A regional electricity utility needs a rail-mounted inspection robot for its cable tunnels, pipe galleries and switch rooms. Staff now walk these routes, often beside live equipment. The robot must carry a zoom camera and a thermal camera, both aimed at the same place. The air is damp, roofs drip, and nobody visits between quarterly inspections, so the zoom picture must stay clear without help.

Someone standing beside the robot must be able to see what it sees, and stop it. It must notice obstacles either way along the track, survive a full-speed run into the track's end, and stay up if a running part breaks. It hangs from the utility's existing rods. Each robot comes with 2.4 m of track; further lengths must butt against it.

The tender is judged on measured figures. Wearing parts must be standard sizes from several makers where such exist, and the utility's own fitters must be able to change the camera unit.

The maker has a general machine shop with sheet-metal work, welding and assembly. Its suppliers offer castings, forgings, mouldings, extrusions, printing, gears, springs, heat treatment, coatings and electronics.

| Target | Limit |
|---|---|
| Robots a year | 100 |
| Cameras | 0.5 kg each |
| Travel speed | at least 0.8 m/s |
| Clear aim | full circle; straight down to 20° above level |
| Aiming speed | 45°/s round, 30°/s up and down |
| Patrol without a break | 4 h |
| Ready again, unattended | within 3 h |
| Supply, average draw | 24 V DC, 65 W |
| Length × width | 550 × 450 mm |
| Depth below the track's top | 650 mm, any aim |
| Mass without track | 35 kg |
| Hangers | M8, up to 1.5 m apart |
| Extra load hung on the robot | 1,060 N |
| Hand load on the cameras' housing | 100 N down |
| Protection | IP32 |
| Emergency stop | ISO 13850 |

## Design

**Holding on to the rail**

I allow 33.8 kg for the robot and its 2.4 m of rail: 25 kg and 8.8 kg. Adding up the pieces puts the robot nearer 28 kg, so I size with 28 kg, or 275 N. The tender's 1,060 N comes on top: 1,335 N, or 334 N on each of four wheels.

A box track with the wheels inside would hide them, but its gutters would collect drips and dirt where the wheels run. I choose an aluminium I-rail, 80 wide and 100 high. The wheels run on the lower flange, and the top stays free for hangers. Its second moment is about 2.0 million mm⁴, so 1,335 N in the middle of 1.5 m bends it by FL³/48EI = 0.7 mm.

The wheels are 60 mm in diameter, with TPU tyres moulded onto aluminium hubs. The wheel's middle stands 23.4 mm from the nearer bearing's middle, so the 12 mm axle sees 334 × 23.4 / 170 = 46 MPa. That is easy for 42CrMo4: tripled for notches it is 138 MPa, and the steel, quenched and tempered, stands about 500 in rotation. Eight sprung ball bearings guide the flange's edges. Rollers 0.4 mm under the flange stop a wheel that lifts, and steel fingers 5 mm above it catch the robot if an axle breaks.

Should two wheels drive, or four? At 0.94 m/s the robot holds ½ × 28 × 0.94² = 12.4 J. I want it stopped within 250 mm of the limit switch, which takes 50 N. On a wet rail I count on a friction of 0.3: two wheels then hold 41 N and four hold 82 N. So all four drive. One toothed belt on each side runs from a cross shaft round both axles.

A 0.32 N m servo with a 10:1 reducer gives 0.32 × 10 / 0.03 = 107 N before losses. The driver limits it to 80 N, about 63 N of pull in each belt. The motor's 3,000 rpm gives 0.94 m/s, and its brake closes when power fails.

If the limit switch fails, a rubber buffer takes the hit. I estimate 2.4 kN at its peak, still to be tested. The stop block is solid, and two M6 screws hold it to the rail.

**Power without a live rail**

A conductor line would give endless patrols, but it puts open contacts under dripping roofs for the whole route. A 25.6 V, 12 Ah battery weighs 3 kg and holds 307 Wh, which is 4.7 h at 65 W. The robot charges itself at the rear rail stop, through two sprung poles. These have 24 mm of stroke and docking uses 6 mm, so the buffer can give 18 mm before they bottom.

**Two cameras, one tilt shaft**

Each camera could have its own tilt drive, but the two pictures would then agree only as well as two drives do. There is no room either: one worm drive takes 69 of the 72 mm between the head's side plates. So one hollow shaft carries both pods, in two 6904 bearings.

A hand pressing 100 N on a pod's rim, 142 mm from the head's middle, loads the nearer bearing with 100 × 173.5 / 63 = 275 N. At the pod's key the hollow shaft sees about 100 × 92.5 / 550 = 17 MPa.

Pan and tilt share one worm drive design: a NEMA 17 stepper, a short belt, a hardened worm and a bought 50-tooth bronze wheel. A planetary drive would need a brake on each axis. The worm's lead angle is 4.4°, so it holds by itself while tooth friction stays above 0.072. Greased teeth may fall below that when they run or shake, so this is to be tested; if the head creeps, both steppers need brakes. At 60°/s the pan motor turns at 500 rpm. I count on 2 N m at the head, still to be tested.

There is no slip clutch. A sideways push of 100 N at a pod's end puts 14.5 N m / 0.025 m = 580 N on the wheel's teeth, so nobody may turn the head by hand. Someone may still knock it, so the teeth's strength has to be worked out; if it falls short, a slip clutch must go in.

Pan turns without end through an 18-way slip ring. Power, CAN and two Ethernet lines run down the hollow spindle. Five thin leads enter the tilt shaft through a bell-mouthed guide and leave by its ends. A wiper cleans the zoom camera's window; a trial must show whether the picture stays clear for three months. The wiper's hub passes under the body with 1.7 mm to spare as the head tilts.

**Drips from above**

The body straddles the rail, so what falls from the rail lands in a channel in its roof. Troughs at both ends carry it out past the end walls. The roof's slopes overhang the walls by 2 mm of sheet and lie on foam. What still gets in leaves by four slots in the floor. The pods are sealed, with silica gel inside.

**Making a hundred**

Moulded covers need large tools for 100 robots a year. I fold them from 1.5 mm 5052 sheet, laser-cut and powder-coated, with shapes that a press brake can reach. Plates that only need holes are laser-cut 6061. Wheel blocks, side plates and pods are milled, because their seats for bearings, seals and windows must be accurate. Shafts are turned. The rail justifies an extrusion die, and the small lead guide is printed in nylon.

Bearings, belts, seals, motors, sensors and the emergency stop are bought in catalogue sizes. Guide wheels of my own would tie the utility to us, so plain 6001 bearings in stainless steel do their work: 28 mm across, and sold by many makers. Each presses the flange's edge with 22 N, which makes about 63 MPa in an aluminium that yields at 170. How the edge wears is to be tested.

Tyres, worms and rail are my own, so the utility must buy those from us. The tender wants several makers, so for tyres and worms that need is missed. They must change to catalogue sizes where these exist. I have yet to find such sizes, and to work out the hubs and worm brackets that go with them.

**Building it, and getting back in**

The trolley is built on its mounting plate, and the pan unit, battery and electrics on the lower deck. Four posts join the two. End panels follow, then the side shells, each held by two pins and two screws. The robot slides onto an open end of the rail before the stop goes on, and comes off the same way.

For a camera fault the fitter removes two covers, pulls four plugs and undoes three M5 screws. The head comes down, and the pan bearings and worm mesh stay as set.

**Against the tender**

- Volume: 100 a year suits these processes. Not costed.
- Cameras: weight met. They weigh 0.33 and 0.22 kg, and 0.5 kg each is allowed for. Their lines of sight run parallel, 190 mm apart, so close up the two pictures are offset, and a shared aim isn't shown. From what distance they share a target has to be worked out; for nearer ones the sleds must turn the cameras inward.
- Travel speed: met, 0.94 m/s. Near each end the robot only creeps.
- Clear aim: met for the middle of the picture. The head tilts 90° each way, but the body cuts the line of sight from about 24° above level at the worst pan angle. A wide picture will show the body sooner.
- Aiming speed: 60 and 40°/s by motor speed; torque to be tested.
- Patrol: met on paper, 4.7 h with a new battery. 4 h takes 260 Wh, so it must be changed before it has lost 15% of its capacity.
- Ready again: with a 6 A charger, which I have yet to choose, 12 Ah takes 2 h, plus the slow end of the charge and the time to make up what the robot draws meanwhile. To be tested.
- Supply: 24 V, met. Computer, screen, radio and cameras take 31 W, or 35 W with a screen on each side, which leaves 30 W for the rest. To be measured.
- Size: met, 519 × 382 mm over both emergency stops.
- Depth: met, 572 mm with the wiper at its lowest.
- Mass: met at about 28 kg, 3 kg over my own allowance.
- Hangers: met, with M8 nuts in the rail's top slot. Lengths butt square, but nothing joins them, so that need is missed. A splice must hold the flanges level at a joint between hangers, and its strength has to be worked out.
- Extra load: the posts carry 265 N each, the deck bends with about 1,060 × 270 / 4 / 1,257 = 57 MPa across its middle, and axles and rail are as above. The mounting plate between posts and wheels is not worked out yet, so this is to be tested.
- Hand load: met in the tilt shaft (17 MPa; 303 steel yields at about 200) and its bearings (275 N; a 6904 bears about 3.7 kN at rest); the whole head is to be tested.
- IP32: to be tested.
- Emergency stop: a latching red button on yellow at each end, since in a narrow gallery nobody in front could reach past the robot to a button at the rear. Each has two contacts, in series with the other button's, and any of them cuts all four drives. The front button stands 39 mm out beside the obstacle sensor. It begins 65 mm from the sensor's axis, where the sensor's cone reaches 31 mm. Conformity is to be tested.

The thermal window has no wiper and will need cleaning at the quarterly visit. The screen is in the front end only, so a person beside the robot must step round to see it: that need is missed. Each side shell must carry one instead, which takes 4 W more. A screen is 22 mm deep, but the servo leaves 9.5 mm behind one shell, and the computer 25 mm behind the other, with no room for plugs. The room for them and the radio's way out have to be worked out. An ultrasonic sensor in each end looks for obstacles. Those sensors, the catch fingers and the end stops are still to be tested.

Not yet in the model below:

- Side screens, and catalogue tyres and worms: no release without them.
- Rail splice: needed before the first rail is delivered, since that rail's ends may need holes for it.

design.py (build123d, millimetres) builds the pieces and their assembly, and ends with product, the parts list, where each made piece names the folder of its shop programs. Its other words: bodies: what moves as one, the first standing still; joins: how the copies of a body hold; joints: a tree, each at 0 in the pose drawn; stops: copies that meet at the end of a range; couples: gears, screws, belts and cables; followers: pushed along until they touch; springs: their two ends; cables: drawn only; order: each copy with the way it comes from, and how far; show: about six seconds of the product at work; stands: false if it is held, hung or bolted down; mounted: what a wall, door or bench holds; yearly: how many are made in a year; spec: the ratings, loads, sizes and flows of such a product; drives: what moves each axis; tools: tool points with their payload. Part 1 of 5:

FILE: design.py
"""Rail-hung inspection robot: a trolley under an I-rail, a faceted sheet-metal body and a two-pod pan-tilt head.

x runs across the rail, y along it (the screen looks toward -y), z up from the pods' undersides.
"""

import math
from functools import cache

from build123d import *


# ---- Rail ----
RAIL_W, RAIL_H, RAIL_FLANGE, RAIL_WEB, RAIL_WALL = 80, 100, 12, 4, 2.5
RAIL_Z = 441  # underside
RAIL_FROM, RAIL_TO = -1000, 1400  # the ends of this length
RAIL_LIP, RAIL_RECESS = 6, 1  # the underside is relieved between two running lips, so tags and magnets lie flush
RAIL_EDGE_R = 0.4  # on these lips and on those of the hanger slot
STOP_SCREWS = (22, 46)  # from the rail's end
MARK_PITCH, MARK_D, TAG_D, LIMIT_MAGNET, LIMIT_X, LIMIT_RUN = 800, 15, 25, (15, 40), 24, 250  # LIMIT_RUN: left for braking before a buffer
RESET_PITCH = 60  # from each limit magnet inboard to its reset magnet
NUT_SLOT, NUT_LIP, NUT_GAP = (14, 7.2), 2.5, 8.4  # for ISO 4032 and DIN 557 nuts M8
TREAD_Z = RAIL_Z + RAIL_FLANGE

# ---- Body skin ----
SKIN = 1.5
HALF_W, HALF_L = 191, 220
END_HALF, SIDE_HALF = 130, 169  # flat parts of the end and side faces
BOTTOM_Z, CREASE_Z, SILL_Z, END_TOP_Z, TOP_Z = 143, 183, 399, 414, 531
TOP_HALF, TOP_BEVEL, CHANNEL_HALF = 113, 20, 75
LOW_BEVEL = CREASE_Z - BOTTOM_Z
SEAM = 0.8  # each of two edges that meet at a crease stands back by this
SLOPE = (TOP_Z - END_TOP_Z) / (HALF_L - TOP_HALF)
EAVE = 2  # the roof's slopes and the channel's liners run so far past the walls, and drip outside them
NOTCH_HALF, SILL_HALF, SILL_DEEP = CHANNEL_HALF + SKIN + 0.3, CHANNEL_HALF - SKIN, 20  # the liner lies in the notch, on the sill
GASKET_T, GASKET_SEAT, ROOF_FOAM, ROOF_GAP = 1.5, 1, 3, 2  # closed-cell EPDM foam in two thicknesses, each free and squeezed by a third
TAPE_W, LEDGE, CORNER_TAPE_L, ROOF_TAPE_L = 10, 14, 282, 223  # LEDGE: the flanges on which the roof's gaskets bear
WINDOW_L, WINDOW_H, WINDOW_Z, WINDOW_LAP, PANE_R, PANE_RIM = 166, 168, 287, 8, 8, 2.5
SCREEN_W, SCREEN_H, SCREEN_Z = 165, 99, 313
BEZEL_D, BEZEL_FACE, BEZEL_HOLE, SONAR_Z = 29, 20, 25, 227  # the obstacle sensor under the screen; its twin and the main switch at the rear have the same bezel
CORNER_SCREW = (9, 14)  # on the corner's lower facet: from its end-face side, and down from the crease
CORNER_LAP, CORNER_RISE, CORNER_STUD_X, CORNER_STUD_Z = (28, 15), 2, 117, (223, 383)  # CORNER_LAP: behind the end panel, and behind the side shell
SCREEN_STUDS, SCREEN_DEEP = (188, 70), 22
CONTACT_W, CONTACT_H, CONTACT_DEEP, CONTACT_Z, CONTACT_STUDS = 60, 30, 14, 353, 84  # charging block in the rear panel
SWITCH_X = 85  # the main switch on one side of it, and the emergency stop on the other; the front emergency stop is as far from the obstacle sensor
ESTOP_HOLE, ESTOP_DISC = 22.3, (60, 0.5)  # IEC 60947-5-1 mounting hole; the yellow ground of ISO 13850
SHELL_FOOT, SHELL_PIN = 24, (174, 110)  # the shell's bottom flange, and the deck's pins in it
PILLAR_AT = (130, 60)
NOTCH_SCREW = (50, 207)
LINER_FROM, LINER_SCREW = 140, (62, 149)
SPACER_AT = (125, 100)
NECK_HOLE = 136
DRAIN, DRAIN_AT = (16, 2.4), (95, 165)  # slots in the tray's floor, outside the head's sweep

# ---- Head skin ----
TILT_Y, TILT_Z = 8, 55
HEAD_HALF_W, HEAD_HALF_L, HEAD_BELOW, HEAD_TOP_Z = 44, 61, 45, 139
POD_IN, POD_OUT, POD_HALF_L, POD_END, POD_CROWN, POD_R = 45.5, 145, 67, 51, 55, 4
POD_COVER = 3
OPTIC_X, PORT_D, PORT_T = 95, 65, 3
GROOVE_Z, GROOVE_W, GROOVE_DEEP, GROOVE_END = -41, 2, 0.8, 24
POD_SCREW = (33, 49)
WIPER_X, WIPER_Z, WIPER_SWEEP = 134, 33, 80
WIPER_HUB, WIPER_LIFT, WIPER_TOP = 13, 2.5, 10  # the hub's diameter, and both its ends from the pod's face; it passes under the tray as the head tilts up
BLADE_AT, BLADE_L, BLADE_PIN_Z, SADDLE_Z = 46, 62, 5.2, 12  # BLADE_AT: from the wiper's shaft to the blade's middle
LEAF_W, LEAF_T, LEAF_BENDS, LEAF_PRESET = 7, 0.4, (9, 15), 7  # LEAF_PRESET: degrees that the outer bend goes further toward the glass when free

# ---- Frame ----
PLATE_Z, PLATE_T, PLATE_W, PLATE_L = SILL_Z, 8, 290, 350  # the mounting plate's top face
DECK_T = 5  # the deck's top face is at the crease
POST_D, POST_AT = 20, (130, 135)
STRIKER, STRIKER_Y, STRIKER_SCREWS = (40, 25, 37), 138, (106, 128)
RAIL_STOP, STOP_FACE = (75, 25, 33), 80  # STOP_FACE: from the rail's end to the buffer's seat
BUFFER_D, BUFFER_L, BUFFER_STUD, BUFFER_Z = 25, 30, 18, 424
SENSOR_AT, SENSOR_PITCH = (31, 160), 18  # the limit switches
END_SENSOR = (20, 16)  # their length and height
TAG_Y, HALL_Y, RAIL_SENSOR_H = 60, -15, 32
GLAND, GLAND_H, GLAND_AT, CABLE_CLIP_AT, TIE_Z = (16, 1.5), 20, (28, 120), (116, 100), (255, 350)  # GLAND: thread and pitch
DOWEL_D, DOWEL_L, DOWEL_OUT, DOWEL_PLAY = 4, 14, 6, 0.02  # ISO 2338; DOWEL_OUT: how far it stands out of the mounting plate
SHORT_DOWEL_L, SHORT_DOWEL_IN = 10, 5
DOWEL_SLOT = 5  # its length: of two dowels, one stands in a hole and the other in a slot that points at it, so their distance may scatter

# ---- Charging dock on the rear stop ----
DOCK_T, DOCK_PLATE, DOCK_SCREW, DOCK_SLIDE = 5, (100, 44), (7.5, 425), (50, 22)
DOCK_REACH, DOCK_TRAVEL = 25, 24  # its poles stand so far before the bracket: docking presses them in by 6, and the buffer stops a hit before they bottom

# ---- Trolley; a wheel block has its origin on the plate, under the axle, at its inner face ----
WHEEL_D, WHEEL_W, WHEEL_Y, WHEEL_OUT = 60, 18, 72, 38
HUB_D, HUB_RIB, HUB_LAND, FLUTE_D, FLUTE_DEEP, FLUTES = 50, 51.6, 5.5, 6, 1.5, 6
BLOCK_X, BLOCK_T, BLOCK_STEM, BLOCK_FOOT, FOOT_H = 45, 30, 40, 78, 24
BLOCK_SCREW, BLOCK_DOWEL, BLOCK_LIP, BLOCK_GROOVE = (17, 22), (24, 33), 22, (29.4, 1.3)
AXLE_Z = TREAD_Z + WHEEL_D / 2 - PLATE_Z
WHEEL_BEARING, SHAFT_BEARING, WORM_BEARING, IDLER_BEARING = (12, 28, 8), (12, 24, 6), (5, 16, 5), (20, 32, 7)  # 6001, 6901, 625, 6804
BEARING_NEAR, BEARING_FAR = 3.4, 20  # where the axle's bearings begin
AXLE_SHOULDER = WHEEL_OUT - BLOCK_X
SLIP, GRIP = 0.03, 0.03  # taken off a shaft where a hub slides on, and off an aluminium bore that grips a pin or a ring
K5 = 0.005  # added to a shaft where a bearing's inner ring is pressed on
GUIDE_BEARING, GUIDE_ARM, GUIDE_Y = WHEEL_BEARING, 27, 29.5  # its outer ring is the guide wheel
GUIDE_X, GUIDE_Z = RAIL_W / 2 + GUIDE_BEARING[1] / 2 - BLOCK_X, RAIL_Z + RAIL_FLANGE / 2 - PLATE_Z
ARM_Z, ARM_T, ARM_W, ARM_R, PIVOT_D = 35, 8, 16, 2, 8
ARM_HEEL, HEEL_RELIEF, HEEL_RELIEF_X = GUIDE_Y - BLOCK_STEM / 2, (10, 0.4), 10  # the heel reaches the block's stem; the relief behind it
SPRING_WIRE, SPRING_R, SPRING_PITCH, SPRING_TURNS, SPRING_LEG, SPRING_PRELOAD = 1.8, 7, 2, 4, 16, 60  # 22 N at each guide wheel
ROLLER_D, ROLLER_W, ROLLER_SHANK = 16, 11, 7  # CF6 cam follower under the flange
ROLLER_GAP = 0.4  # clear of the thickest flange: the roller only stops a wheel that lifts
ROLLER_Z = RAIL_Z - ROLLER_GAP - ROLLER_D / 2 - PLATE_Z
FINGER_Z, FINGER_T, FINGER_SCREWS, WALL_SCREWS = 66, 3, (14, 24), (14, 55)

# ---- Travel drive ----
HTD = dict(pitch=5, teeth=24, length=575, width=15, land=0.572, back=1.168, tooth=[(0.58, 1.942), (1.069, 1.608), (1.436, 0.969), (1.8, 0)],
           groove=(2.16, 3.25, 3.05, 1.48), face=17, flange=(42, 1.5), hub=(27, 8), bore=12, screw=5, seat=7.5)  # HTD 5M
GT2 = dict(pitch=2, teeth=20, length=112, width=6, land=0.254, back=0.376, tooth=[(0.216, 0.706), (0.481, 0.471), (0.68, 0)],
           groove=(0.75, 1.3, 1.12, 0.5), face=7, flange=(16, 1), hub=(16, 7), bore=5, screw=3, seat=2)
HTD_RISE = 131  # from the cross shaft up to the axles; the idler's throw sets the belt's path from 572 to 578
GT2_CENTRES = (GT2["length"] - GT2["teeth"] * GT2["pitch"]) / 2
PULLEY_END, BELT_X = 107, 89
SHAFT_Z = PLATE_Z + AXLE_Z - HTD_RISE
SHAFT_DROP = PLATE_Z - PLATE_T - SHAFT_Z  # from the plate's underside
SHAFT_BAR, SHAFT_D, SHAFT_SHOULDER, SHAFT_FLOAT = 15, 14, 60, 0.3
HANGER_X, HANGER_T, HANGER_EAR, HANGER_SCREW, HANGER_DOWEL = 62, 12, 12, 22, 12
IDLER_Y, IDLER_Z, IDLER_THROW, IDLER_LEAN, IDLER_COLLAR = -29, 17, 3.8, 28, 23  # its screw, on the wheel block; IDLER_LEAN: the middle of its range
GEAR_M, GEAR_TEETH, GEAR_FACE, GEAR_HUB, GEAR_X, GEAR_LASH = 1.5, 40, 12, 8, 14, 0.12
MOTOR_X, MOTOR_Y, MOUNT_T, MOUNT_SCREW, MOUNT_DOWEL = 0, -GEAR_M * GEAR_TEETH, 12, 14, 27
FLANGE_60, PILOT_60, CIRCLE_60 = 60, 50, 70  # the 60 mm servo flange: pilot 50, four M5 on 70
REDUCER_L, SERVO_L, REDUCER_RATIO = 70, 110, 10

# ---- Worm drive of pan and tilt; origin under the worm's middle, x along it, y away from the wheel ----
WORM_M, WORM_D, WORM_L, WORM_TEETH, WORM_LASH = 1, 13, 20, 50, 0.03  # WORM_LASH: as the mesh screw sets it, 0.07 degrees
WORM_LEAD = math.pi * WORM_M
LEAD_ANGLE = math.degrees(math.atan(WORM_M / WORM_D))
WORM_CENTRES, WORM_Z = (WORM_D + WORM_M * WORM_TEETH) / 2, 16
WHEEL_FACE, WHEEL_NOSE, WHEEL_HUB = 10, 2, 8
CHEEK_IN, CHEEK_OUT, PLUG_CHEEK_OUT, BRACKET_Y, BRACKET_BASE, BRACKET_RELIEF = 18, 24, 29, (-10.5, 37.5), 6, 49
BRACKET_SCREW, BRACKET_HOLE, BRACKET_DOWEL, MESH_HOLE = (9, 17), 4.8, (12, 29), 5  # it swings on one dowel; the other stands in the wide MESH_HOLE
WORM_LIP, WORM_PLUG = 13, (17, 1)  # WORM_PLUG: thread and pitch
STEPPER_LEAN, STEPPER_S, STEPPER_L, STEPPER_HOLES, STEPPER_PILOT = 27, 42.3, 34, 31, 22  # NEMA 17
STEPPER_SLIDE = 0.8  # each way in its slots, to tension the belt
STEPPER_Y, STEPPER_Z = GT2_CENTRES * math.sin(math.radians(STEPPER_LEAN)), WORM_Z + GT2_CENTRES * math.cos(math.radians(STEPPER_LEAN))
GT2_START = 26
JOINT_D, JOINT_BORE, JOINT_FLAT = 20, 12, 9  # both output shafts; being hollow, they take keys of 4 only
RING_D, RING_W, READER_R, READER_H, READER_PITCH = 47, 8, 30, 17, 14

# ---- Pan unit ----
PAN_BEARING, PAN_SEAL, TILT_BEARING, TILT_SEAL = (35, 55, 10), (40, 50, 7), (20, 37, 9), (20, 30, 5)  # 71907, 6904
PAN_SPIGOT, PAN_CIRCLE, PAN_SCREW_ANGLE, PAN_FOOT_Z = 60, 90, 55, 153  # the unit's face: four M6 on 90 round a spigot of 60
PAN_REGISTER, PAN_SHIM, PAN_WASHER = 3, (48, 60, 0.5), (30, 42, 2.5)  # the depth of the drive plate's recess; DIN 988 rings
LOCKNUT = (30, 1.5, 45, 9)  # KMK 6: thread, pitch, outside, height
NECK_D, NECK_T, NECK_CIRCLE, NECK_SPIGOT = 68, 5, 56, 30
NECK_PLATE, NECK_SINK = (NECK_HOLE - 4, 8), 0.5  # NECK_SINK: the screws' heads lie so far under the plate's face
HEAD_SCREWS, NECK_DOWEL = [(-16, 56), (16, 56), (0, -43)], (0, 56)  # behind and before the tilt drive, where a key reaches up through the open head
DRIVE_Z = CREASE_Z + DECK_T  # the drive plate's top face
PAN_WHEEL_Z = DRIVE_Z + WORM_Z
PAN_RING_Z = PAN_WHEEL_Z + WHEEL_FACE / 2 + WHEEL_HUB
BRIDGE_Z, BRIDGE_T, BRIDGE_LEG, BRIDGE_SCREW = PAN_RING_Z + READER_H, 3, 46, 61
BRIDGE_SLOT = (6, 4.2)  # for its second dowel; laser-cut, and long enough for what four bends scatter
SLIP_RING_H, SLIP_EARS, SLIP_ROTOR_D, SLEEVE_L = 34, 17, 7.8, 8

# ---- Head, inside ----
CHEEK_T, ROOF_T, ROOF_SCREW_Y, COVER_SCREW = 8, 10, 45, (25, 45)
COVER_LAND = (60, 6)  # on the base plate's edge, inside the gasket: the cover's screws clamp metal on metal
CHEEK_X = HEAD_HALF_W - CHEEK_T  # the side plates' inner faces
BOSS_X, BOSS_D, SEAL_LIP = CHEEK_X - TILT_BEARING[2], 46, 24
STOP_R, STOP_ANGLE, STOP_PIN, STOP_DEEP = 38, 93, 3, 3
HUB_X, HUB_DISC, HUB_L, HUB_PILOT, HUB_CIRCLE = 45, (50, 5), 14.5, 30, 40
HUB_KEY_Z, HUB_SET_Z, HUB_SHIM = 5.5, 7.5, (20, 28, 0.5)  # from the flange's inner face; DIN 988 ring
SHAFT_O_RING, SHAFT_GLAND = (19.5, 3), (24.8, 3.8)  # bore and cord; the ISO 3601-2 housing's diameter and width, for a squeeze of 20%
RIM_O_RING, RIM_GLAND, RIM_GLAND_Z = (47.5, 1.5), (47.8, 2), 3  # likewise
POD_FLOOR, POD_WALL, POD_FRONT, POD_CORNER = 8, 3.5, 6, 10.5
SLED_Z, SLED_SCREW, CAMERA_PITCH = -30, (15, -41.5), 40
CAMERA_BACK, CAMERA_SOCKET, CAMERA_SOCKET_Z = 33, (10, 3, 5), (8, -8)  # 12 V and Ethernet, on each camera's back
SERVICE_R, SERVICE_Y = 32, (52, 57)  # the loop that each of these leads makes behind its camera
DESICCANT, DESICCANT_Z = (40, 20, 4), -20
HEAD_BOARD_AT = (-43, 14)
TILT_COLLAR_D, LEAD_THROAT, LEAD_BEND = 24, (7, 13), 7.5  # LEAD_BEND: three times the diameter of the pods' leads
COUPLER, COUPLER_Y, COUPLER_Z = (8, 16, 5), (-52, -42), 33

# ---- Electrics on the deck ----
BATTERY, BATTERY_Y, STRAP_SCREW = (180, 90, 130), 135, (104, 14)
BATTERY_PAD, PAD_X, STRAP_H = (15, 40, 3), 40, BATTERY[2] + 2
COMPUTER, COMPUTER_AT = (43, 150, 110), (143, 0)
DRIVER, DRIVER_AT = (34, 118, 76), (-105, -10)
RADIO, RADIO_AT = (22, 90, 100), (-152, 0)
BOARD_T, BOARD_CORNER, BOARD_HOLE, STANDOFF = 1.6, 2, 3.2, 8
CONTROL_BOARD, CONTROL_AT = (170, 90), (0, -128)
CONTROL_HOLES = [(x, s * y) for x, y in ((-80, 40), (-5, 23), (80, 40)) for s in (-1, 1)]
AXIS_BOARD, AXIS_HOLES, PAN_BOARD_AT = (110, 30), 44, (96, 0)
PLUG_H = 10
CONTROL_PLUGS = {"charge": (-70, 34), "battery": (-55.5, 34), "main switch": (-40, 34), "servo": (-21, 34), "head": (2, 34), "pan": (24, 34), "computer": (46, 34), "stop": (-60, -37), "front stop": (-35, -37),
                 "radio": (-74, -18), "screen": (70, -20), "tag reader": (-10, -37), **{f"sensor {k}": (14 * k - 8, -37) for k in range(1, 6)}}
AXIS_PLUGS = {"bus": (51, 0), "supply": (36, 0), "motor": (29.5, 0), "wiper": (-29.5, 0), "encoder": (-36, 0), "zoom": (-51, 4), "thermal": (-51, -4)}


# ======================================================================================
# Features that many pieces use
# ======================================================================================
UP = (Align.CENTER, Align.CENTER, Align.MIN)
DOWN = (Align.CENTER, Align.CENTER, Align.MAX)
PITCH = {2.5: 0.45, 3: 0.5, 4: 0.7, 5: 0.8, 6: 1, 8: 1.25}  # ISO metric coarse
CLEAR = {2.5: 2.9, 3: 3.4, 4: 4.5, 5: 5.5, 6: 6.6, 8: 9}
CLINCH_HOLE = {3: 4.2, 4: 5.4}


def four(a, b):
    return [(-a, -b), (a, -b), (a, b), (-a, b)]


def polar(radius, angle):
    return radius * math.cos(math.radians(angle)), radius * math.sin(math.radians(angle))


def at(point, z=(0, 0, 1), x=None):
    """A place whose z axis points along z; its x axis is the product's x, or y where z lies along x."""
    return Location(Plane(point, z_dir=z, x_dir=x or ((0, 1, 0) if z[0] else (1, 0, 0))))


def around(items):
    return list(zip(items, [*items[1:], items[0]]))


def turned(*outline):
    """Revolves an outline of (diameter, z) or (diameter, z, chamfer) corners about z."""
    with BuildPart() as piece:
        with BuildSketch(Plane.XZ):
            Polygon(*broken([(c[0] / 2, *c[1:]) for c in outline]), align=None)
        revolve(axis=Axis.Z)
    return piece.part


def broken(corners):
    """The corners of an outline, with a chamfer at those that give one."""
    points = []
    for k, corner in enumerate(corners):
        here = Vector(corner[:2])
        ways = [(Vector(other[:2]) - here).normalized() for other in (corners[k - 1], corners[(k + 1) % len(corners)])]
        points += [here + way * corner[2] for way in ways] if len(corner) > 2 else [here]
    return [(p.X, p.Y) for p in points]


@cache
def tapped(m, depth):
    """A blind tapped hole along -z: the thread, three pitches of core hole, and the drill's point."""
    core, floor = m - PITCH[m], -depth - 3 * PITCH[m]
    return turned((0, 0), (m, 0), (m, -depth), (core, -depth), (core, floor), (0, floor - core / 2 / math.tan(math.radians(70))))


def cut(tool, *places):
    """Takes the tool out of the piece in hand at each place."""
    for place in places:
        add((place if isinstance(place, Location) else Pos(*place)) * tool, mode=Mode.SUBTRACT)


@cache
def drilled(d, depth):
    """A plain hole along -z."""
    return Solid.make_cylinder(d / 2, depth, Plane.XY.offset(-depth))


@cache
def reamed(d, depth):
    """A blind reamed hole along -z, with the rest of its drilled hole under it."""
    core, floor = round(d - 0.2, 1), -depth - 0.6
    return turned((0, 0), (d, 0), (d, -depth), (core, -depth), (core, floor), (0, floor - core / 2 / math.tan(math.radians(70))))


@cache
def slotted(length, width, depth):
    """A slot along x, sunk along -z."""
    with BuildPart() as slot:
        with BuildSketch():
            SlotOverall(length, width)
        extrude(amount=-depth)
    return slot.part


@cache
def sunk(m, depth, under=0):
    """A clearance hole along -z for an ISO 10642 countersunk screw, whose head lies so far under the face."""
    head = 2.24 * m + 2 * under
    return turned((0, 0), (head, 0), (CLEAR[m], (CLEAR[m] - head) / 2), (CLEAR[m], -depth), (0, -depth))


@cache
def seat(*steps):
    """A stepped bore along -z, by (diameter, depth from the face), with a lead-in of 0.5 at its mouth."""
    corners, z = [(0, 0), (steps[0][0] + 1, 0)], -0.5
    for d, depth in steps:
        corners, z = corners + [(d, z), (d, -depth)], -depth
    return turned(*corners, (0, z))


def socket(af, depth):
    with BuildPart() as hollow:
        with BuildSketch():
            RegularPolygon(af / 2, 6, major_radius=False)
        extrude(amount=-depth)
    return hollow.part


def keyseat(d, width, length, z):
    """The DIN 6885 seat in a shaft along z, on its +x side, about z."""
    with BuildPart() as slot:
        with BuildSketch(Plane.YZ.offset(key_floor(d, width))):
            with Locations((0, z)):
                SlotOverall(length, width, rotation=90)
        extrude(amount=width)
    return slot.part


def key_floor(d, width):
    return d / 2 - {4: 2.5, 5: 3}[width]


def keyway_top(d, width):
    return key_floor(d, width) + width + 0.3


def keyway(d, width, length):
    """The DIN 6885 way in a hub along z, on its +x side."""
    return Solid.make_box(keyway_top(d, width), width, 2 * length, Plane((0, -width / 2, -length)))


def flat(height, low, high):
    """A flat for a set screw, on the +x side of a shaft along z."""
    return Solid.make_box(10, 30, high - low, Plane((height, -15, low)))


def gear_face(m, teeth, lash, *heights):
    """Involute teeth of 20 degrees, the first one on +x; a flank is a run of arcs through these heights over the pitch circle, in modules."""
    r, pressure = m * teeth / 2, math.radians(20)
    base, radii = r * math.cos(pressure), [r + m * height for height in heights or (-1.25, -0.25, 1)]

    def half(radius):
        roll = math.acos(min(base / radius, 1))
        return math.degrees((math.pi * m / 2 - lash) / (2 * r) + math.tan(pressure) - pressure - math.tan(roll) + roll)

    def arcs(points):
        return [Edge.make_three_point_arc(*points[k:k + 3]) for k in range(0, len(points) - 1, 2)]

    edges, step = [], 360 / teeth
    for k in range(teeth):
        rise, fall = [[polar(q, k * step + s * half(q)) for q in radii] for s in (-1, 1)]
        edges += [*arcs(rise), Edge.make_line(rise[-1], fall[-1]), *arcs(fall[::-1]), Edge.make_line(fall[0], polar(radii[0], (k + 1) * step - half(radii[0])))]
    return Face(Wire(edges))


def folded(t, outward, *facets, inside=1):
    """Sheet of thickness t, bent at an inside radius of so many thicknesses, behind a set of flat facets.

    The first facet is the base and looks outward; each further one begins with the edge at which it is bent from an
    earlier one. A fourth number at a corner holds the edge that starts there back by so much, for a seam.
    """
    loops = [[Vector(tuple(c)[:3]) for c in facet] for facet in facets]
    back = [[tuple(c)[3] if len(tuple(c)) > 3 else 0 for c in facet] for facet in facets]
    winding = [sum((a.cross(b) for a, b in around(loop)), Vector()).normalized() for loop in loops]
    inward = [[n.cross(b - a).normalized() for a, b in around(loop)] for n, loop in zip(winding, loops)]
    normal, bends = [winding[0] * math.copysign(1, winding[0].dot(Vector(outward)))], []
    for k, loop in enumerate(loops[1:], 1):
        middle = (loop[0] + loop[1]) / 2
        p, i = next((p, i) for p in range(k) for i, (a, b) in enumerate(around(loops[p])) if (middle - a).length + (middle - b).length < (b - a).length + 1e-6)
        straight, bent = -inward[p][i], inward[k][0]
        angle, about, convex = straight.get_angle(bent), straight.cross(bent).normalized(), bent.dot(normal[p]) < 0
        normal.append(normal[p].rotate(Axis((0, 0, 0), about), angle))
        back[p][i] = back[k][0] = (inside + convex) * t * math.tan(math.radians(angle / 2))
        bends.append((p, i, k, angle, about, -(inside + 1) * t if convex else inside * t))
    flats = []
    for loop, ways, steps in zip(loops, inward, back):
        lean = [ways[j - 1].dot(ways[j]) for j in range(len(loop))]
        flats.append([loop[j] + (ways[j - 1] * (steps[j - 1] - c * steps[j]) + ways[j] * (steps[j] - c * steps[j - 1])) / (1 - c * c) for j, c in enumerate(lean)])
    with BuildPart() as sheet:
        for corners, n in zip(flats, normal):
            extrude(Face(Wire.make_polygon(corners)), amount=t, dir=-n)
        for p, i, k, angle, about, centre in bends:
            a, b = around(flats[p])[i]
            way, count = (b - a).normalized(), len(flats[p])
            relief = [t / 2 * any(q[:2] == (p, j % count) for q in bends) for j in (i - 1, i + 1)]  # where two bends meet
            low, high = sorted((c - a).dot(way) for c in flats[k][:2])
            a, b = a + way * max(low, relief[0]), a + way * min(high, (b - a).length - relief[1])
            revolve(Face(Wire.make_polygon([a, b, b - normal[p] * t, a - normal[p] * t])), Axis(a + normal[p] * centre, about), angle)
    return sheet.part


def strip(t, outward, width, *line, far=None, inside=1):
    """A bracket of one width along y, bent along a line of (x, z) corners; its first run is the base, and far ends a leg on that run's other end."""
    runs = [*zip(line, line[1:]), *([(line[0], far)] if far else [])]
    return folded(t, outward, *[[(a[0], -width / 2, a[1]), (a[0], width / 2, a[1]), (b[0], width / 2, b[1]), (b[0], -width / 2, b[1])] for a, b in runs], inside=inside)


# ======================================================================================
# Rail and covers
# ======================================================================================
def rail_section():
    """The extrusion: hollow flanges, and a slot for M8 hanger nuts in the top."""
    half, cell = RAIL_W / 2, RAIL_FLANGE - 2 * RAIL_WALL - RAIL_RECESS
    with BuildSketch() as section:
        with Locations((0, RAIL_FLANGE / 2), (0, RAIL_H - RAIL_FLANGE / 2)):
            Rectangle(RAIL_W, RAIL_FLANGE)
        with Locations((0, RAIL_H / 2)):
            Rectangle(RAIL_WEB, RAIL_H)
        fillet([v for v in section.vertices() if abs(v.X) < RAIL_WEB], 4)
        fillet([v for v in section.vertices() if abs(v.X) > half - 1], 1)
        Rectangle(RAIL_W - 2 * RAIL_LIP, 2 * RAIL_RECESS, mode=Mode.SUBTRACT)
        with Locations((0, RAIL_FLANGE - RAIL_WALL - cell / 2)):  # hollows
            with GridLocations(half + 3.5, 0, 2, 1):
                RectangleRounded(half - 8.5, cell, 1.5, mode=Mode.SUBTRACT)
        with Locations((0, RAIL_H - RAIL_FLANGE / 2)):
            with GridLocations(half + 7, 0, 2, 1):
                RectangleRounded(half - 12, cell + RAIL_RECESS, 1.5, mode=Mode.SUBTRACT)
        with Locations((0, RAIL_H - NUT_LIP)):  # hanger slot
            RectangleRounded(*NUT_SLOT, 0.5, align=(Align.CENTER, Align.MAX), mode=Mode.SUBTRACT)
            Rectangle(NUT_GAP, 3 * NUT_LIP, mode=Mode.SUBTRACT)
        fillet([v for v in section.vertices() for x in (half - RAIL_LIP, NUT_GAP / 2) if abs(abs(v.X) - x) < 0.01], RAIL_EDGE_R)
    return section.sketch


STOP_HOLES = [end + way * y for end, way in ((RAIL_FROM, 1), (RAIL_TO, -1)) for y in STOP_SCREWS]


def make_rail():
    with BuildPart() as rail:
        with BuildSketch(Plane.XZ.offset(-RAIL_FROM)):
            add(rail_section())
        extrude(amount=RAIL_FROM - RAIL_TO)
        cut(tapped(6, 9), *[at((0, y, RAIL_RECESS), (0, 0, -1)) for y in STOP_HOLES])
    return rail.part


BUFFER_SEAT = at((STOP_FACE, 0, BUFFER_Z - RAIL_Z - RAIL_RECESS), (1, 0, 0))
STOP_BACK = STOP_FACE - RAIL_STOP[0]
CONTACT_HOLES = [(s * CONTACT_STUDS / 2, 0) for s in (-1, 1)]
DOCK_HOLES = [(s * DOCK_SCREW[0], DOCK_SCREW[1] - CONTACT_Z) for s in (-1, 1)]


def make_rail_stop():
    """Block under the rail's end, for a hit of 2.4 kN at full speed; the origin is at the rail's end, x along the rail."""
    with BuildPart() as stop:
        with Locations((STOP_FACE, 0, 0)):
            Box(*RAIL_STOP, align=(Align.MAX, Align.CENTER, Align.MAX))
        cut(sunk(6, RAIL_STOP[2]), *[at((x, 0, -RAIL_STOP[2]), (0, 0, -1)) for x in STOP_SCREWS])
        cut(tapped(6, BUFFER_STUD + 2), BUFFER_SEAT)
        cut(tapped(4, 9), *[at((STOP_BACK, x, DOCK_SCREW[1] - RAIL_Z - RAIL_RECESS), (-1, 0, 0)) for x, _ in DOCK_HOLES])  # either stop takes the dock
    return stop.part


def make_dock_bracket():
    """Hangs behind a rail stop, and holds the dock's sprung poles in line with the robot's; the origin is on that line, z toward the robot."""
    (width, height), neck, top = DOCK_PLATE, RAIL_STOP[1] + 5, RAIL_Z - 1 - CONTACT_Z
    side = [(width / 2, -height / 2), (width / 2, height / 2), (neck / 2, top - RAIL_STOP[2]), (neck / 2, top)]
    with BuildPart() as bracket:
        with BuildSketch() as blank:
            Polygon(*side, *[(-x, y) for x, y in side[::-1]], align=None)
            fillet(blank.vertices(), 4)
            RectangleRounded(DOCK_SLIDE[0] + 2, DOCK_SLIDE[1] + 2, 4, mode=Mode.SUBTRACT)
            for places, d in ((DOCK_HOLES, CLEAR[4]), (CONTACT_HOLES, 4)):
                with Locations(*places):
                    Circle(d / 2, mode=Mode.SUBTRACT)
        extrude(amount=-DOCK_T)
    return bracket.part


UP_SLOPE = Vector(0, 1, SLOPE).normalized()  # at the front


def slope_z(y):
    return END_TOP_Z + SLOPE * (HALF_L - abs(y))


def ledge_z(y):
    """Under the slope and its squeezed gasket."""
    return slope_z(y) - (SKIN + ROOF_GAP) / UP_SLOPE.Y


def make_side_shell():
    """Side face, top bevel, shoulder top and both end slopes in one blank; it drops onto two pins of the deck, and its screws squeeze the roof's gaskets."""
    # Where the slopes meet the bevel and the side, the creases are TIG-welded tight and dressed before coating; the beads are left out
    side_top, knee = TOP_Z - TOP_BEVEL, slope_z(SIDE_HALF)
    x, brow_x, brow_y, lap = HALF_W, HALF_W - TOP_BEVEL, TOP_HALF + TOP_BEVEL / SLOPE, SKIN + 0.2
    side = [(x, -SIDE_HALF, CREASE_Z), (x, SIDE_HALF, CREASE_Z), (x, SIDE_HALF, knee, lap), (x, brow_y, side_top), (x, -brow_y, side_top, lap), (x, -SIDE_HALF, knee)]
    bevel = [(x, -brow_y, side_top), (x, brow_y, side_top, SEAM + 0.2), (brow_x, TOP_HALF, TOP_Z), (brow_x, -TOP_HALF, TOP_Z, SEAM + 0.2)]
    top = [(brow_x, -TOP_HALF, TOP_Z), (brow_x, TOP_HALF, TOP_Z), (CHANNEL_HALF, TOP_HALF, TOP_Z), (CHANNEL_HALF, -TOP_HALF, TOP_Z)]
    slopes = [[(CHANNEL_HALF, s * TOP_HALF, TOP_Z), (brow_x, s * TOP_HALF, TOP_Z, SEAM + 0.2), (x, s * brow_y, side_top), (x, s * SIDE_HALF, knee, -EAVE),
               (END_HALF, s * HALF_L, END_TOP_Z, -EAVE), (CHANNEL_HALF, s * HALF_L, END_TOP_Z)] for s in (-1, 1)]
    half = SIDE_HALF - CORNER_LAP[1]  # the foot passes between the corner covers' flanges
    foot = [(x, -half, CREASE_Z), (x, half, CREASE_Z), (x - SHELL_FOOT, half, CREASE_Z), (x - SHELL_FOOT, -half, CREASE_Z)]
    with BuildPart() as shell:
        add(folded(SKIN, (1, 0, 0), side, bevel, top, *slopes, foot))
        with BuildSketch(Plane.YZ.offset(x)):  # beyond the foot's bend reliefs, the side runs on down to the crease
            with Locations(*[(s * (SIDE_HALF + half + SKIN) / 2, CREASE_Z) for s in (-1, 1)]):
                Rectangle(CORNER_LAP[1] - SKIN, 3 * SKIN, align=(Align.CENTER, Align.MIN))
        extrude(amount=-SKIN)
        with BuildSketch(Plane.YZ.offset(x)):
            with Locations((0, WINDOW_Z)):
                RectangleRounded(WINDOW_L, WINDOW_H, PANE_R)
        extrude(amount=-SKIN, mode=Mode.SUBTRACT)
        cut(drilled(5, SKIN), *[(PILLAR_AT[0], s * PILLAR_AT[1], TOP_Z) for s in (-1, 1)])
        cut(drilled(4.4, SKIN), *[(SHELL_PIN[0], s * SHELL_PIN[1], CREASE_Z + SKIN) for s in (-1, 1)])
    return shell.part


def make_slope_gasket():
    """Bonded under a slope's three free edges; it bears on liner, wall and both ledges. y runs up the slope from its foot."""
    top, side = (HALF_L - TOP_HALF) / UP_SLOPE.Y - SKIN, HALF_W - SKIN
    turn = math.atan2((HALF_L - SIDE_HALF) / UP_SLOPE.Y, HALF_W - END_HALF)
    knee = (side - END_HALF) * math.tan(turn)
    with BuildPart() as gasket:
        with BuildSketch() as band:
            Polygon((CHANNEL_HALF, top), (CHANNEL_HALF, 0), (END_HALF, 0), (side, knee), (side, knee + TAPE_W / math.cos(turn)), (END_HALF - TAPE_W * math.tan(turn / 2), TAPE_W),
                    (CHANNEL_HALF + TAPE_W, TAPE_W), (CHANNEL_HALF + TAPE_W, top), align=None)
            fillet(band.vertices(), 0.5)
        extrude(amount=ROOF_FOAM / 2, both=True)
    return gasket.part


def make_side_window():
    """Tinted pane, flush with the shell; its rim is bonded behind the opening. The radio looks through it."""
    with BuildPart() as pane:
        with BuildSketch():
            RectangleRounded(WINDOW_L + 2 * WINDOW_LAP, WINDOW_H + 2 * WINDOW_LAP, PANE_R + WINDOW_LAP)
        extrude(amount=-PANE_RIM)
        with BuildSketch():
            RectangleRounded(WINDOW_L - 0.6, WINDOW_H - 0.6, PANE_R - 0.3)
        extrude(amount=SKIN)
    return pane.part


def end_panel():
    """Lapped like tiles: its sill lies under the channel's liner, and the ledge on each shoulder under the roof's slope."""
    y, top = -HALF_L, ledge_z(HALF_L)
    face = [(-END_HALF, y, CREASE_Z, SEAM), (END_HALF, y, CREASE_Z), (END_HALF, y, top), (NOTCH_HALF, y, top), (NOTCH_HALF, y, SILL_Z),
            (-NOTCH_HALF, y, SILL_Z), (-NOTCH_HALF, y, top), (-END_HALF, y, top)]
    sill = [(-SILL_HALF, y, SILL_Z), (SILL_HALF, y, SILL_Z), (SILL_HALF, y + SILL_DEEP, SILL_Z), (-SILL_HALF, y + SILL_DEEP, SILL_Z)]
    shoulders = [(Vector(s * NOTCH_HALF, y, top), Vector(s * END_HALF, y, top)) for s in (-1, 1)]
    with BuildPart() as panel:
        add(folded(SKIN, (0, -1, 0), face, sill, *[[a, b, b + UP_SLOPE * LEDGE, a + UP_SLOPE * LEDGE] for a, b in shoulders]))
        cut(drilled(CLINCH_HOLE[4], SKIN), *[(s * NOTCH_SCREW[0], -NOTCH_SCREW[1], SILL_Z) for s in (-1, 1)])
        cut(drilled(BEZEL_HOLE + 0.3, SKIN), at((0, y, SONAR_Z), (0, -1, 0)))
    return panel.part


def make_front_panel():
    with BuildPart() as panel:
        add(end_panel())
        with BuildSketch(Plane.XZ.offset(HALF_L)):
            with Locations((0, SCREEN_Z)):
                RectangleRounded(SCREEN_W + 0.6, SCREEN_H + 0.6, PANE_R + 0.3)
            with Locations((-SWITCH_X, SONAR_Z)):
                Circle(ESTOP_HOLE / 2)
        extrude(amount=-SKIN, mode=Mode.SUBTRACT)
    return panel.part


def make_rear_panel():
    with BuildPart() as panel:
        add(end_panel())
        with BuildSketch(Plane.XZ.offset(HALF_L)):
            with Locations((0, CONTACT_Z)):
                RectangleRounded(CONTACT_W + 0.6, CONTACT_H + 0.6, 4.3)
            for x, d in ((-SWITCH_X, ESTOP_HOLE), (SWITCH_X, BEZEL_HOLE + 0.3)):
                with Locations((x, CONTACT_Z)):
                    Circle(d / 2)
        extrude(amount=-SKIN, mode=Mode.SUBTRACT)
    return panel.part


def make_notch_seal():
    """Bonded behind an end panel, round the notch: it hugs the liner's walls and corners, and closes the sill's reliefs. The origin is on the sill."""
    hug, half, bend = 0.5, CHANNEL_HALF + SKIN, 2 * SKIN
    top = ledge_z(HALF_L) - SILL_Z
    with BuildPart() as seal:
        with BuildSketch():
            with Locations((0, top - SKIN)):
                RectangleRounded(2 * (half + TAPE_W), top + TAPE_W, 1, align=(Align.CENTER, Align.MAX))
            with Locations((0, hug)):
                RectangleRounded(2 * (half - hug), 2 * top, bend - hug, align=(Align.CENTER, Align.MIN), mode=Mode.SUBTRACT)
            RectangleRounded(2 * SILL_HALF, 2 * bend, 0.5, mode=Mode.SUBTRACT)
        extrude(amount=-ROOF_FOAM)
    return seal.part


# The front right corner: along its facet from the end face to the side face, and outward
CORNER_END, CORNER_SIDE = Vector(END_HALF, -HALF_L, CREASE_Z), Vector(HALF_W, -SIDE_HALF, CREASE_Z)
CORNER_WAY = (CORNER_SIDE - CORNER_END).normalized()
CORNER_OUT = CORNER_WAY.cross(Vector(0, 0, 1))
CORNER_DOWN = (-CORNER_OUT - Vector(0, 0, 1)).normalized()
CORNER_LOW_OUT = (CORNER_OUT - Vector(0, 0, 1)).normalized()
CORNER_SCREW_AT = CORNER_END + CORNER_WAY * (CORNER_SCREW[0] + CORNER_SCREW[1] / 4) + CORNER_DOWN * CORNER_SCREW[1]


def octagon(inset, z, corner=0):
    """The body's plan, so far inside the upright faces, and by corner further at the corners; it starts front right."""
    reach = (CORNER_END - CORNER_OUT * (inset + corner)).dot(CORNER_OUT)
    x, y = HALF_W - inset, inset - HALF_L
    end, side = (reach - y * CORNER_OUT.Y) / CORNER_OUT.X, (reach - x * CORNER_OUT.X) / CORNER_OUT.Y
    return [Vector(a, b, z) for a, b in ((end, y), (x, side), (x, -side), (end, -y), (-end, -y), (-x, -side), (-x, side), (-end, y))]


def make_corner_cover_right():
    """Upright corner facet with its lower facet; its flanges tuck in behind the end panel and the side shell, and its ledge under the roof's slope."""
    end = CORNER_END + CORNER_WAY * (SKIN / CORNER_WAY.Y)
    side = CORNER_SIDE - CORNER_WAY * ((SKIN + GASKET_SEAT) / CORNER_WAY.X)
    end_top, side_top = (Vector(p.X, p.Y, ledge_z(p.Y)) for p in (end, side))
    low_end, low_side = octagon(LOW_BEVEL, BOTTOM_Z)[:2]
    rise, fall, end_lap, side_lap = Vector(0, 0, CORNER_RISE), Vector(0, 0, -4), Vector(-CORNER_LAP[0], 0, 0), Vector(0, CORNER_LAP[1], 0)
    ledge_run = UP_SLOPE * (LEDGE / UP_SLOPE.cross((side_top - end_top).normalized()).length)
    under_ledge = side_top - Vector(0, 0, (SKIN + 0.3) / UP_SLOPE.Y)
    facet = [end, side, side_top, end_top]
    lower = [CORNER_END, (*CORNER_SIDE, SEAM), (*low_side, SEAM), (*low_end, SEAM)]
    end_flange = [end + rise, end_top + fall, end_top + fall + end_lap, end + rise + end_lap]
    side_flange = [side + rise, under_ledge, under_ledge + UP_SLOPE * (side_lap.Y / UP_SLOPE.Y), side + rise + side_lap]
    ledge = [end_top, side_top, side_top + ledge_run, end_top + ledge_run]
    with BuildPart() as cover:
        add(folded(SKIN, CORNER_OUT, facet, lower, end_flange, side_flange, ledge))
        cut(drilled(6, SKIN), *[at((CORNER_STUD_X, SKIN - HALF_L, z), (0, -1, 0)) for z in CORNER_STUD_Z])
        cut(drilled(CLEAR[3] + 0.4, SKIN), at(CORNER_SCREW_AT, tuple(CORNER_LOW_OUT), tuple(CORNER_WAY)))
    return cover.part


def make_corner_cover_left():
    with BuildPart() as cover:
        add(mirror(make_corner_cover_right(), Plane.YZ, mode=Mode.PRIVATE))
    return cover.part


def corner_places(behind, way):
    """The four corner screws' places, so far behind the lower facets; way 1 looks out, -1 in."""
    p, n = CORNER_SCREW_AT - CORNER_LOW_OUT * behind, CORNER_LOW_OUT * way
    return [at((a * p.X, b * p.Y, p.Z), (a * n.X, b * n.Y, n.Z), (a * CORNER_WAY.X, b * CORNER_WAY.Y, 0)) for a, b in four(1, 1)]


def make_bottom_tray():
    """Floor with four bevels and four drains; four tabs behind the corner covers take their screws."""
    shift = SKIN * math.sqrt(2)
    floor, low, rim = octagon(LOW_BEVEL, BOTTOM_Z, shift), octagon(LOW_BEVEL, BOTTOM_Z), octagon(0, CREASE_Z)
    tab_top = octagon(4, CREASE_Z - 4, shift)
    bevels = [[low[k], (*low[(k + 1) % 8], SEAM), (*rim[(k + 1) % 8], 2 if k % 4 == 1 else SEAM), (*rim[k], SEAM)] for k in (1, 3, 5, 7)]
    tabs = [[floor[k], (*floor[k + 1], 3.5), tab_top[k + 1], (*tab_top[k], 3.5)] for k in (0, 2, 4, 6)]
    with BuildPart() as tray:
        add(folded(SKIN, (0, 0, -1), floor, *bevels, *tabs))
        cut(drilled(NECK_HOLE, SKIN), (0, 0, BOTTOM_Z + SKIN))
        with BuildSketch(Plane.XY.offset(BOTTOM_Z)):
            with Locations(*four(*DRAIN_AT)):
                SlotOverall(*DRAIN)
        extrude(amount=SKIN, mode=Mode.SUBTRACT)
        cut(drilled(5, SKIN), *[(x, y, BOTTOM_Z + SKIN) for x, y in four(*SPACER_AT)])
        cut(drilled(CLINCH_HOLE[3], SKIN), *corner_places(SKIN, 1))
    return tray.part


def make_neck_dam():
    """Bonded round the tray's opening: what gathers in the tray leaves by the drains, and not over the head."""
    return make_ring(NECK_HOLE + 2, NECK_HOLE + 2 + 2 * TAPE_W, ROOF_FOAM)


SENSOR_SCREWS = [(s * SENSOR_AT[0] + dx * SENSOR_PITCH / 2, s * SENSOR_AT[1]) for s in (-1, 1) for dx in (-1, 1)]


def make_channel_wall():
    """Closes a shoulder toward the rail, between the wheel blocks and the belt; x along the rail, y up from the plate."""
    half, top = LINER_FROM - 0.5, TOP_Z - SKIN - ROOF_GAP - PLATE_Z
    knee = ledge_z(half) - PLATE_Z
    brow = half - (top - knee) / SLOPE
    with BuildPart() as wall:
        with BuildSketch():
            Polygon((-half, 0), (half, 0), (half, knee), (brow, top), (-brow, top), (-half, knee), align=None)
            with Locations((-WHEEL_Y, AXLE_Z), (WHEEL_Y, AXLE_Z)):
                Circle(10.5, mode=Mode.SUBTRACT)
            with Locations(*[(s * (WHEEL_Y + IDLER_Y), IDLER_Z) for s in (-1, 1)]):
                Circle(3, mode=Mode.SUBTRACT)
            with Locations(*[(s * WHEEL_Y, z) for s in (-1, 1) for z in WALL_SCREWS]):
                Circle(2.5, mode=Mode.SUBTRACT)
        extrude(amount=SKIN)
    return wall.part

def make_channel_liner():
    """Trough at one end of the rail channel. Floor and walls run out through the end panel's notch as a spout, and the panel hangs under it."""
    half, near, far, z = CHANNEL_HALF + SKIN, -LINER_FROM, -HALF_L - EAVE, PLATE_Z
    floor = [(-half, near, z), (half, near, z), (half, far, z), (-half, far, z)]
    walls = [[(x, near, z), (x, far, z), (x, far, ledge_z(far)), (x, near, ledge_z(near))] for x in (-half, half)]
    with BuildPart() as liner:
        add(folded(SKIN, (0, 0, -1), floor, *walls))
        cut(drilled(5, SKIN), *[(s * NOTCH_SCREW[0], -NOTCH_SCREW[1], z + SKIN) for s in (-1, 1)])
        cut(drilled(CLEAR[4], SKIN), *[(s * LINER_SCREW[0], -LINER_SCREW[1], z + SKIN) for s in (-1, 1)])
        cut(drilled(4.5, SKIN), *[(x, y, z + SKIN) for x, y in SENSOR_SCREWS if y < 0])
    return liner.part


# ======================================================================================
# Frame
# ======================================================================================
BLOCK_SCREWS = [(x, y + s * BLOCK_SCREW[1]) for s in (-1, 1) for x, y in four(BLOCK_X + BLOCK_SCREW[0], WHEEL_Y)]
BLOCK_DOWELS = [(x, y + s * BLOCK_DOWEL[1]) for s in (-1, 1) for x, y in four(BLOCK_X + BLOCK_DOWEL[0], WHEEL_Y)]
HANGER_SCREWS = four(HANGER_X, HANGER_SCREW)
MOUNT_SCREWS = [(MOTOR_X + MOUNT_T / 2, MOTOR_Y + s * MOUNT_SCREW) for s in (-1, 1)]
DRIVE_DOWELS = four(HANGER_X, HANGER_DOWEL) + [(MOTOR_X + MOUNT_T / 2, MOTOR_Y + s * MOUNT_DOWEL) for s in (-1, 1)]
DOWEL_SEAT, DOWEL_HOLE = DOWEL_D - GRIP, DOWEL_D + DOWEL_PLAY  # what a dowel is pressed into, and what slides onto it
DOWEL_DEEP = DOWEL_OUT + 1
STRIKER_HOLES = [(0, s * y) for s in (-1, 1) for y in STRIKER_SCREWS]
READER_HOLES = [(s * SENSOR_PITCH / 2, y) for y in (TAG_Y, HALL_Y) for s in (-1, 1)]
PAN_SCREWS = four(*polar(PAN_CIRCLE / 2, PAN_SCREW_ANGLE))
UNIT_SCREWS = [(x, y + s * (size[1] / 2 + 7)) for size, (x, y) in ((COMPUTER, COMPUTER_AT), (DRIVER, DRIVER_AT), (RADIO, RADIO_AT)) for s in (-1, 1)]
STRAP_SCREWS = [(x, BATTERY_Y + y) for x, y in four(*STRAP_SCREW)]
PAN_BRACKET_SCREWS = [(WORM_CENTRES + BRACKET_SCREW[1], s * BRACKET_SCREW[0]) for s in (-1, 1)]
PAN_BRACKET_DOWELS = [(WORM_CENTRES + BRACKET_DOWEL[1], s * BRACKET_DOWEL[0]) for s in (-1, 1)]
BRIDGE_SCREWS, BRIDGE_DOWELS = four(10, BRIDGE_SCREW), [(0, s * BRIDGE_SCREW) for s in (-1, 1)]
DECK_STANDOFFS = [(CONTROL_AT[0] + x, CONTROL_AT[1] + y) for x, y in CONTROL_HOLES] + [(PAN_BOARD_AT[0], PAN_BOARD_AT[1] + s * AXIS_HOLES) for s in (-1, 1)]


def make_mounting_plate():
    """Carries the trolley above, and the drive and the frame posts below; the origin is on its top face."""
    with BuildPart() as plate:
        with BuildSketch() as blank:
            Rectangle(PLATE_W, PLATE_L)
            chamfer(blank.vertices(), 25)
            with GridLocations(2 * (BELT_X + 8), 0, 2, 1):  # belt ways
                RectangleRounded(36, 116, 5, mode=Mode.SUBTRACT)
            for places, d in ((four(*GLAND_AT), GLAND[0]), (BLOCK_SCREWS + MOUNT_SCREWS + STRIKER_HOLES + four(*POST_AT), CLEAR[6]), (four(*PILLAR_AT), CLEAR[4]),
                              (HANGER_SCREWS, 6), (four(*LINER_SCREW), 4), (SENSOR_SCREWS + READER_HOLES, 3), (BLOCK_DOWELS + DRIVE_DOWELS, DOWEL_SEAT)):
                with Locations(*places):
                    Circle(d / 2, mode=Mode.SUBTRACT)
        extrude(amount=-PLATE_T)
    return plate.part


def make_lower_deck():
    """Carries the pan unit, the battery and the electrics; the origin is on its top face."""
    with BuildPart() as deck:
        with BuildSketch() as blank:
            Polygon(*[(p.X, p.Y) for p in octagon(10, 0, 8)], align=None)
            fillet(blank.vertices(), 8)
            with Locations(CONTROL_AT, (0, BATTERY_Y)), GridLocations(78, 0, 2, 1):
                RectangleRounded(52, 60, 10, mode=Mode.SUBTRACT)
            for places, d in (([(0, 0)], PAN_SPIGOT + 0.4), (PAN_SCREWS + four(*POST_AT), CLEAR[6]), (four(*SPACER_AT) + PAN_BRACKET_SCREWS + BRIDGE_SCREWS, CLEAR[4]),
                              (four(*SHELL_PIN), DOWEL_SEAT), (UNIT_SCREWS + STRAP_SCREWS, 4), (DECK_STANDOFFS, 3)):
                with Locations(*places):
                    Circle(d / 2, mode=Mode.SUBTRACT)
        extrude(amount=-DECK_T)
    return deck.part


def pillar(d, length, m, depth):
    with BuildPart() as bar:
        add(turned((0, 0), (d, 0, 0.5), (d, length, 0.5), (0, length)))
        cut(tapped(m, depth), (0, 0, length), at((0, 0, 0), (0, 0, -1)))
    return bar.part


def make_frame_post():
    return pillar(POST_D, PLATE_Z - PLATE_T - CREASE_Z, 6, 16)


def make_shell_pillar():
    return pillar(14, TOP_Z - SKIN - PLATE_Z, 4, 10)


def make_tray_spacer():
    return pillar(14, CREASE_Z - DECK_T - BOTTOM_Z - SKIN, 4, 10)


def make_striker():
    """Meets the rail's buffer; x runs out from the robot's middle."""
    with BuildPart() as striker:
        with Locations((STRIKER_Y, 0, 0)):
            Box(*STRIKER, align=(Align.MAX, Align.CENTER, Align.MIN))
        cut(tapped(6, 12), *[at((x, 0, 0), (0, 0, -1)) for x in STRIKER_SCREWS])
    return striker.part


def make_battery_tray():
    """A channel whose floor is flat over the battery's whole width; the bends begin beside it."""
    half, lip = BATTERY[1] / 2 + 2 * SKIN, 16
    with BuildPart() as tray:
        add(strip(SKIN, (0, 0, -1), 2 * STRAP_SCREW[0] + 16, (-half, 0), (half, 0), (half, lip), far=(-half, lip)))
        cut(drilled(CLEAR[4], SKIN), *[(y, x, SKIN) for x, y in four(*STRAP_SCREW)])
    return tray.part


def make_battery_strap():
    """A hat over the battery, on the tray; it squeezes two foam pads by a third."""
    half, top, foot = BATTERY[0] / 2 + 2.5, STRAP_H, STRAP_SCREW[0] + 8
    with BuildPart() as strap:
        add(strip(SKIN, (0, 0, -1), 2 * STRAP_SCREW[1] + 20, (-foot, 0), (SKIN - half, 0), (SKIN - half, top), (half - SKIN, top), (half - SKIN, 0), (foot, 0)))
        cut(drilled(CLEAR[4] + 0.5, SKIN), *[(x, y, SKIN) for x, y in four(*STRAP_SCREW)])
    return strap.part


# ======================================================================================
# Trolley
# ======================================================================================
def make_wheel_block():
    """Holds an axle's two bearings against a lip, two guide posts, the under-flange roller and a catch finger; two dowels square it on the plate."""
    outer, width = WHEEL_BEARING[1:]
    with BuildPart() as block:
        with BuildSketch(Plane.YZ) as side:
            Rectangle(BLOCK_FOOT, FOOT_H, align=(Align.CENTER, Align.MIN))
            Rectangle(BLOCK_STEM, AXLE_Z, align=(Align.CENTER, Align.MIN))
            with Locations((0, AXLE_Z)):
                Circle(BLOCK_STEM / 2)
        extrude(amount=BLOCK_T)
        axle = at((0, 0, AXLE_Z), (-1, 0, 0))
        cut(seat((outer, BEARING_FAR + width), (BLOCK_LIP, BLOCK_T)), axle)
        cut(drilled(*BLOCK_GROOVE), axle * Pos(0, 0, BLOCK_GROOVE[1] - BEARING_NEAR))  # DIN 472 groove
        for d, depth in ((6, BLOCK_T), (6.1, ROLLER_SHANK)):  # M6, behind a plain hole for the roller's shank
            cut(drilled(d, depth), at((0, 0, ROLLER_Z), (-1, 0, 0)))
        cut(tapped(5, 12), at((BLOCK_T, IDLER_Y, IDLER_Z), (1, 0, 0)))
        cut(tapped(4, 8), *[at((BLOCK_T, 0, z), (1, 0, 0)) for z in WALL_SCREWS])
        cut(drilled(PIVOT_D, FOOT_H), *[(GUIDE_X, s * GUIDE_Y, FOOT_H) for s in (-1, 1)])
        cut(tapped(6, 14), *[at((BLOCK_SCREW[0], s * BLOCK_SCREW[1], 0), (0, 0, -1)) for s in (-1, 1)])
        cut(reamed(DOWEL_HOLE, DOWEL_DEEP), at((BLOCK_DOWEL[0], -BLOCK_DOWEL[1], 0), (0, 0, -1)))
        cut(slotted(DOWEL_SLOT, DOWEL_HOLE, DOWEL_DEEP), at((*BLOCK_DOWEL, 0), (0, 0, -1), (0, 1, 0)))
        cut(tapped(4, 7), *[at((x, s * BLOCK_STEM / 2, FINGER_Z), (0, s, 0)) for x in FINGER_SCREWS for s in (-1, 1)])
        with BuildSketch(*[Plane.XZ.offset(s * BLOCK_STEM / 2) for s in (-1, 1)]):  # room for the outer corner of each guide arm's heel
            SlotCenterPoint((BLOCK_T, ARM_Z + ARM_T / 2), (HEEL_RELIEF_X, ARM_Z + ARM_T / 2), HEEL_RELIEF[0])
        extrude(amount=HEEL_RELIEF[1], both=True, mode=Mode.SUBTRACT)
    return block.part


def make_bearing_spacer():
    """Between the inner rings: both bearings are pressed onto the axle, which then slides into its block."""
    bore, length = WHEEL_BEARING[0] + 0.1, BEARING_FAR - BEARING_NEAR - WHEEL_BEARING[2]
    return turned((bore, 0, 0.3), (16, 0, 0.3), (16, length, 0.3), (bore, length, 0.3))


KEY_4, KEY_5, FLANGE_KEY = (4, 14), (5, 16), (4, 10)
WHEEL_KEY_Z = AXLE_SHOULDER - WHEEL_W / 2
PULLEY_KEY_X = PULLEY_END - 1.5 - KEY_4[1] / 2
CLIP_Z = BEARING_FAR + WHEEL_BEARING[2]


def make_drive_axle():
    d, start, end = WHEEL_BEARING[0], AXLE_SHOULDER - WHEEL_W + 0.5, PULLEY_END - BLOCK_X
    with BuildPart() as shaft:
        add(turned((0, start), (d - SLIP, start, 0.5), (d - SLIP, AXLE_SHOULDER), (15, AXLE_SHOULDER), (15, BEARING_NEAR), (d + K5, BEARING_NEAR),
                   (d + K5, CLIP_Z), (11.5, CLIP_Z), (11.5, CLIP_Z + 1.1), (d - SLIP, CLIP_Z + 1.1), (d - SLIP, end, 0.5), (0, end)))  # DIN 471 groove
        cut(tapped(5, 10), at((0, 0, start), (0, 0, -1)))
        for z in (WHEEL_KEY_Z, PULLEY_KEY_X - BLOCK_X):
            add(keyseat(d, *KEY_4, z), mode=Mode.SUBTRACT)
    return shaft.part


FLUTE_PLACES = [polar(HUB_D / 2 - FLUTE_DEEP + FLUTE_D / 2, (k + 0.5) * 360 / FLUTES) for k in range(FLUTES)]


def make_wheel_hub():
    """The rib holds the tyre sideways, and the flutes drive it."""
    d, half = WHEEL_BEARING[0], WHEEL_W / 2
    with BuildPart() as hub:
        add(turned((d, -half, 0.5), (HUB_D, -half), (HUB_D, -3), (HUB_RIB, -3), (HUB_RIB, 3), (HUB_D, 3), (HUB_D, half), (d, half, 0.5)))
        cut(drilled(FLUTE_D, WHEEL_W - HUB_LAND), *[(x, y, half) for x, y in FLUTE_PLACES])
        add(keyway(d, KEY_4[0], WHEEL_W), mode=Mode.SUBTRACT)
    return hub.part


def make_tyre():
    """Polyurethane of 90 Shore A, slightly crowned; it is moulded onto the hub, and fills its flutes."""
    half, bore = WHEEL_W / 2, HUB_D - 4 * FLUTE_DEEP
    with BuildPart() as tyre:
        add(turned((bore, -half), (WHEEL_D - 0.4, -half, 1), (WHEEL_D, -2), (WHEEL_D, 2), (WHEEL_D - 0.4, half, 1), (bore, half)))
        add(make_wheel_hub(), mode=Mode.SUBTRACT)
    return tyre.part


GUIDE_CLIP_Z = ARM_Z + ARM_T + 0.2
GUIDE_BEARING_Z = GUIDE_Z - GUIDE_BEARING[2] / 2
HEEL = Vector(ARM_HEEL - ARM_R, ARM_W / 2 - ARM_R)
GUIDE_SWING = round(math.degrees(math.atan2(HEEL.Y, HEEL.X) - math.acos((HEEL.X + HEEL_RELIEF[1]) / HEEL.length)), 2)  # until the heel meets the relief's floor
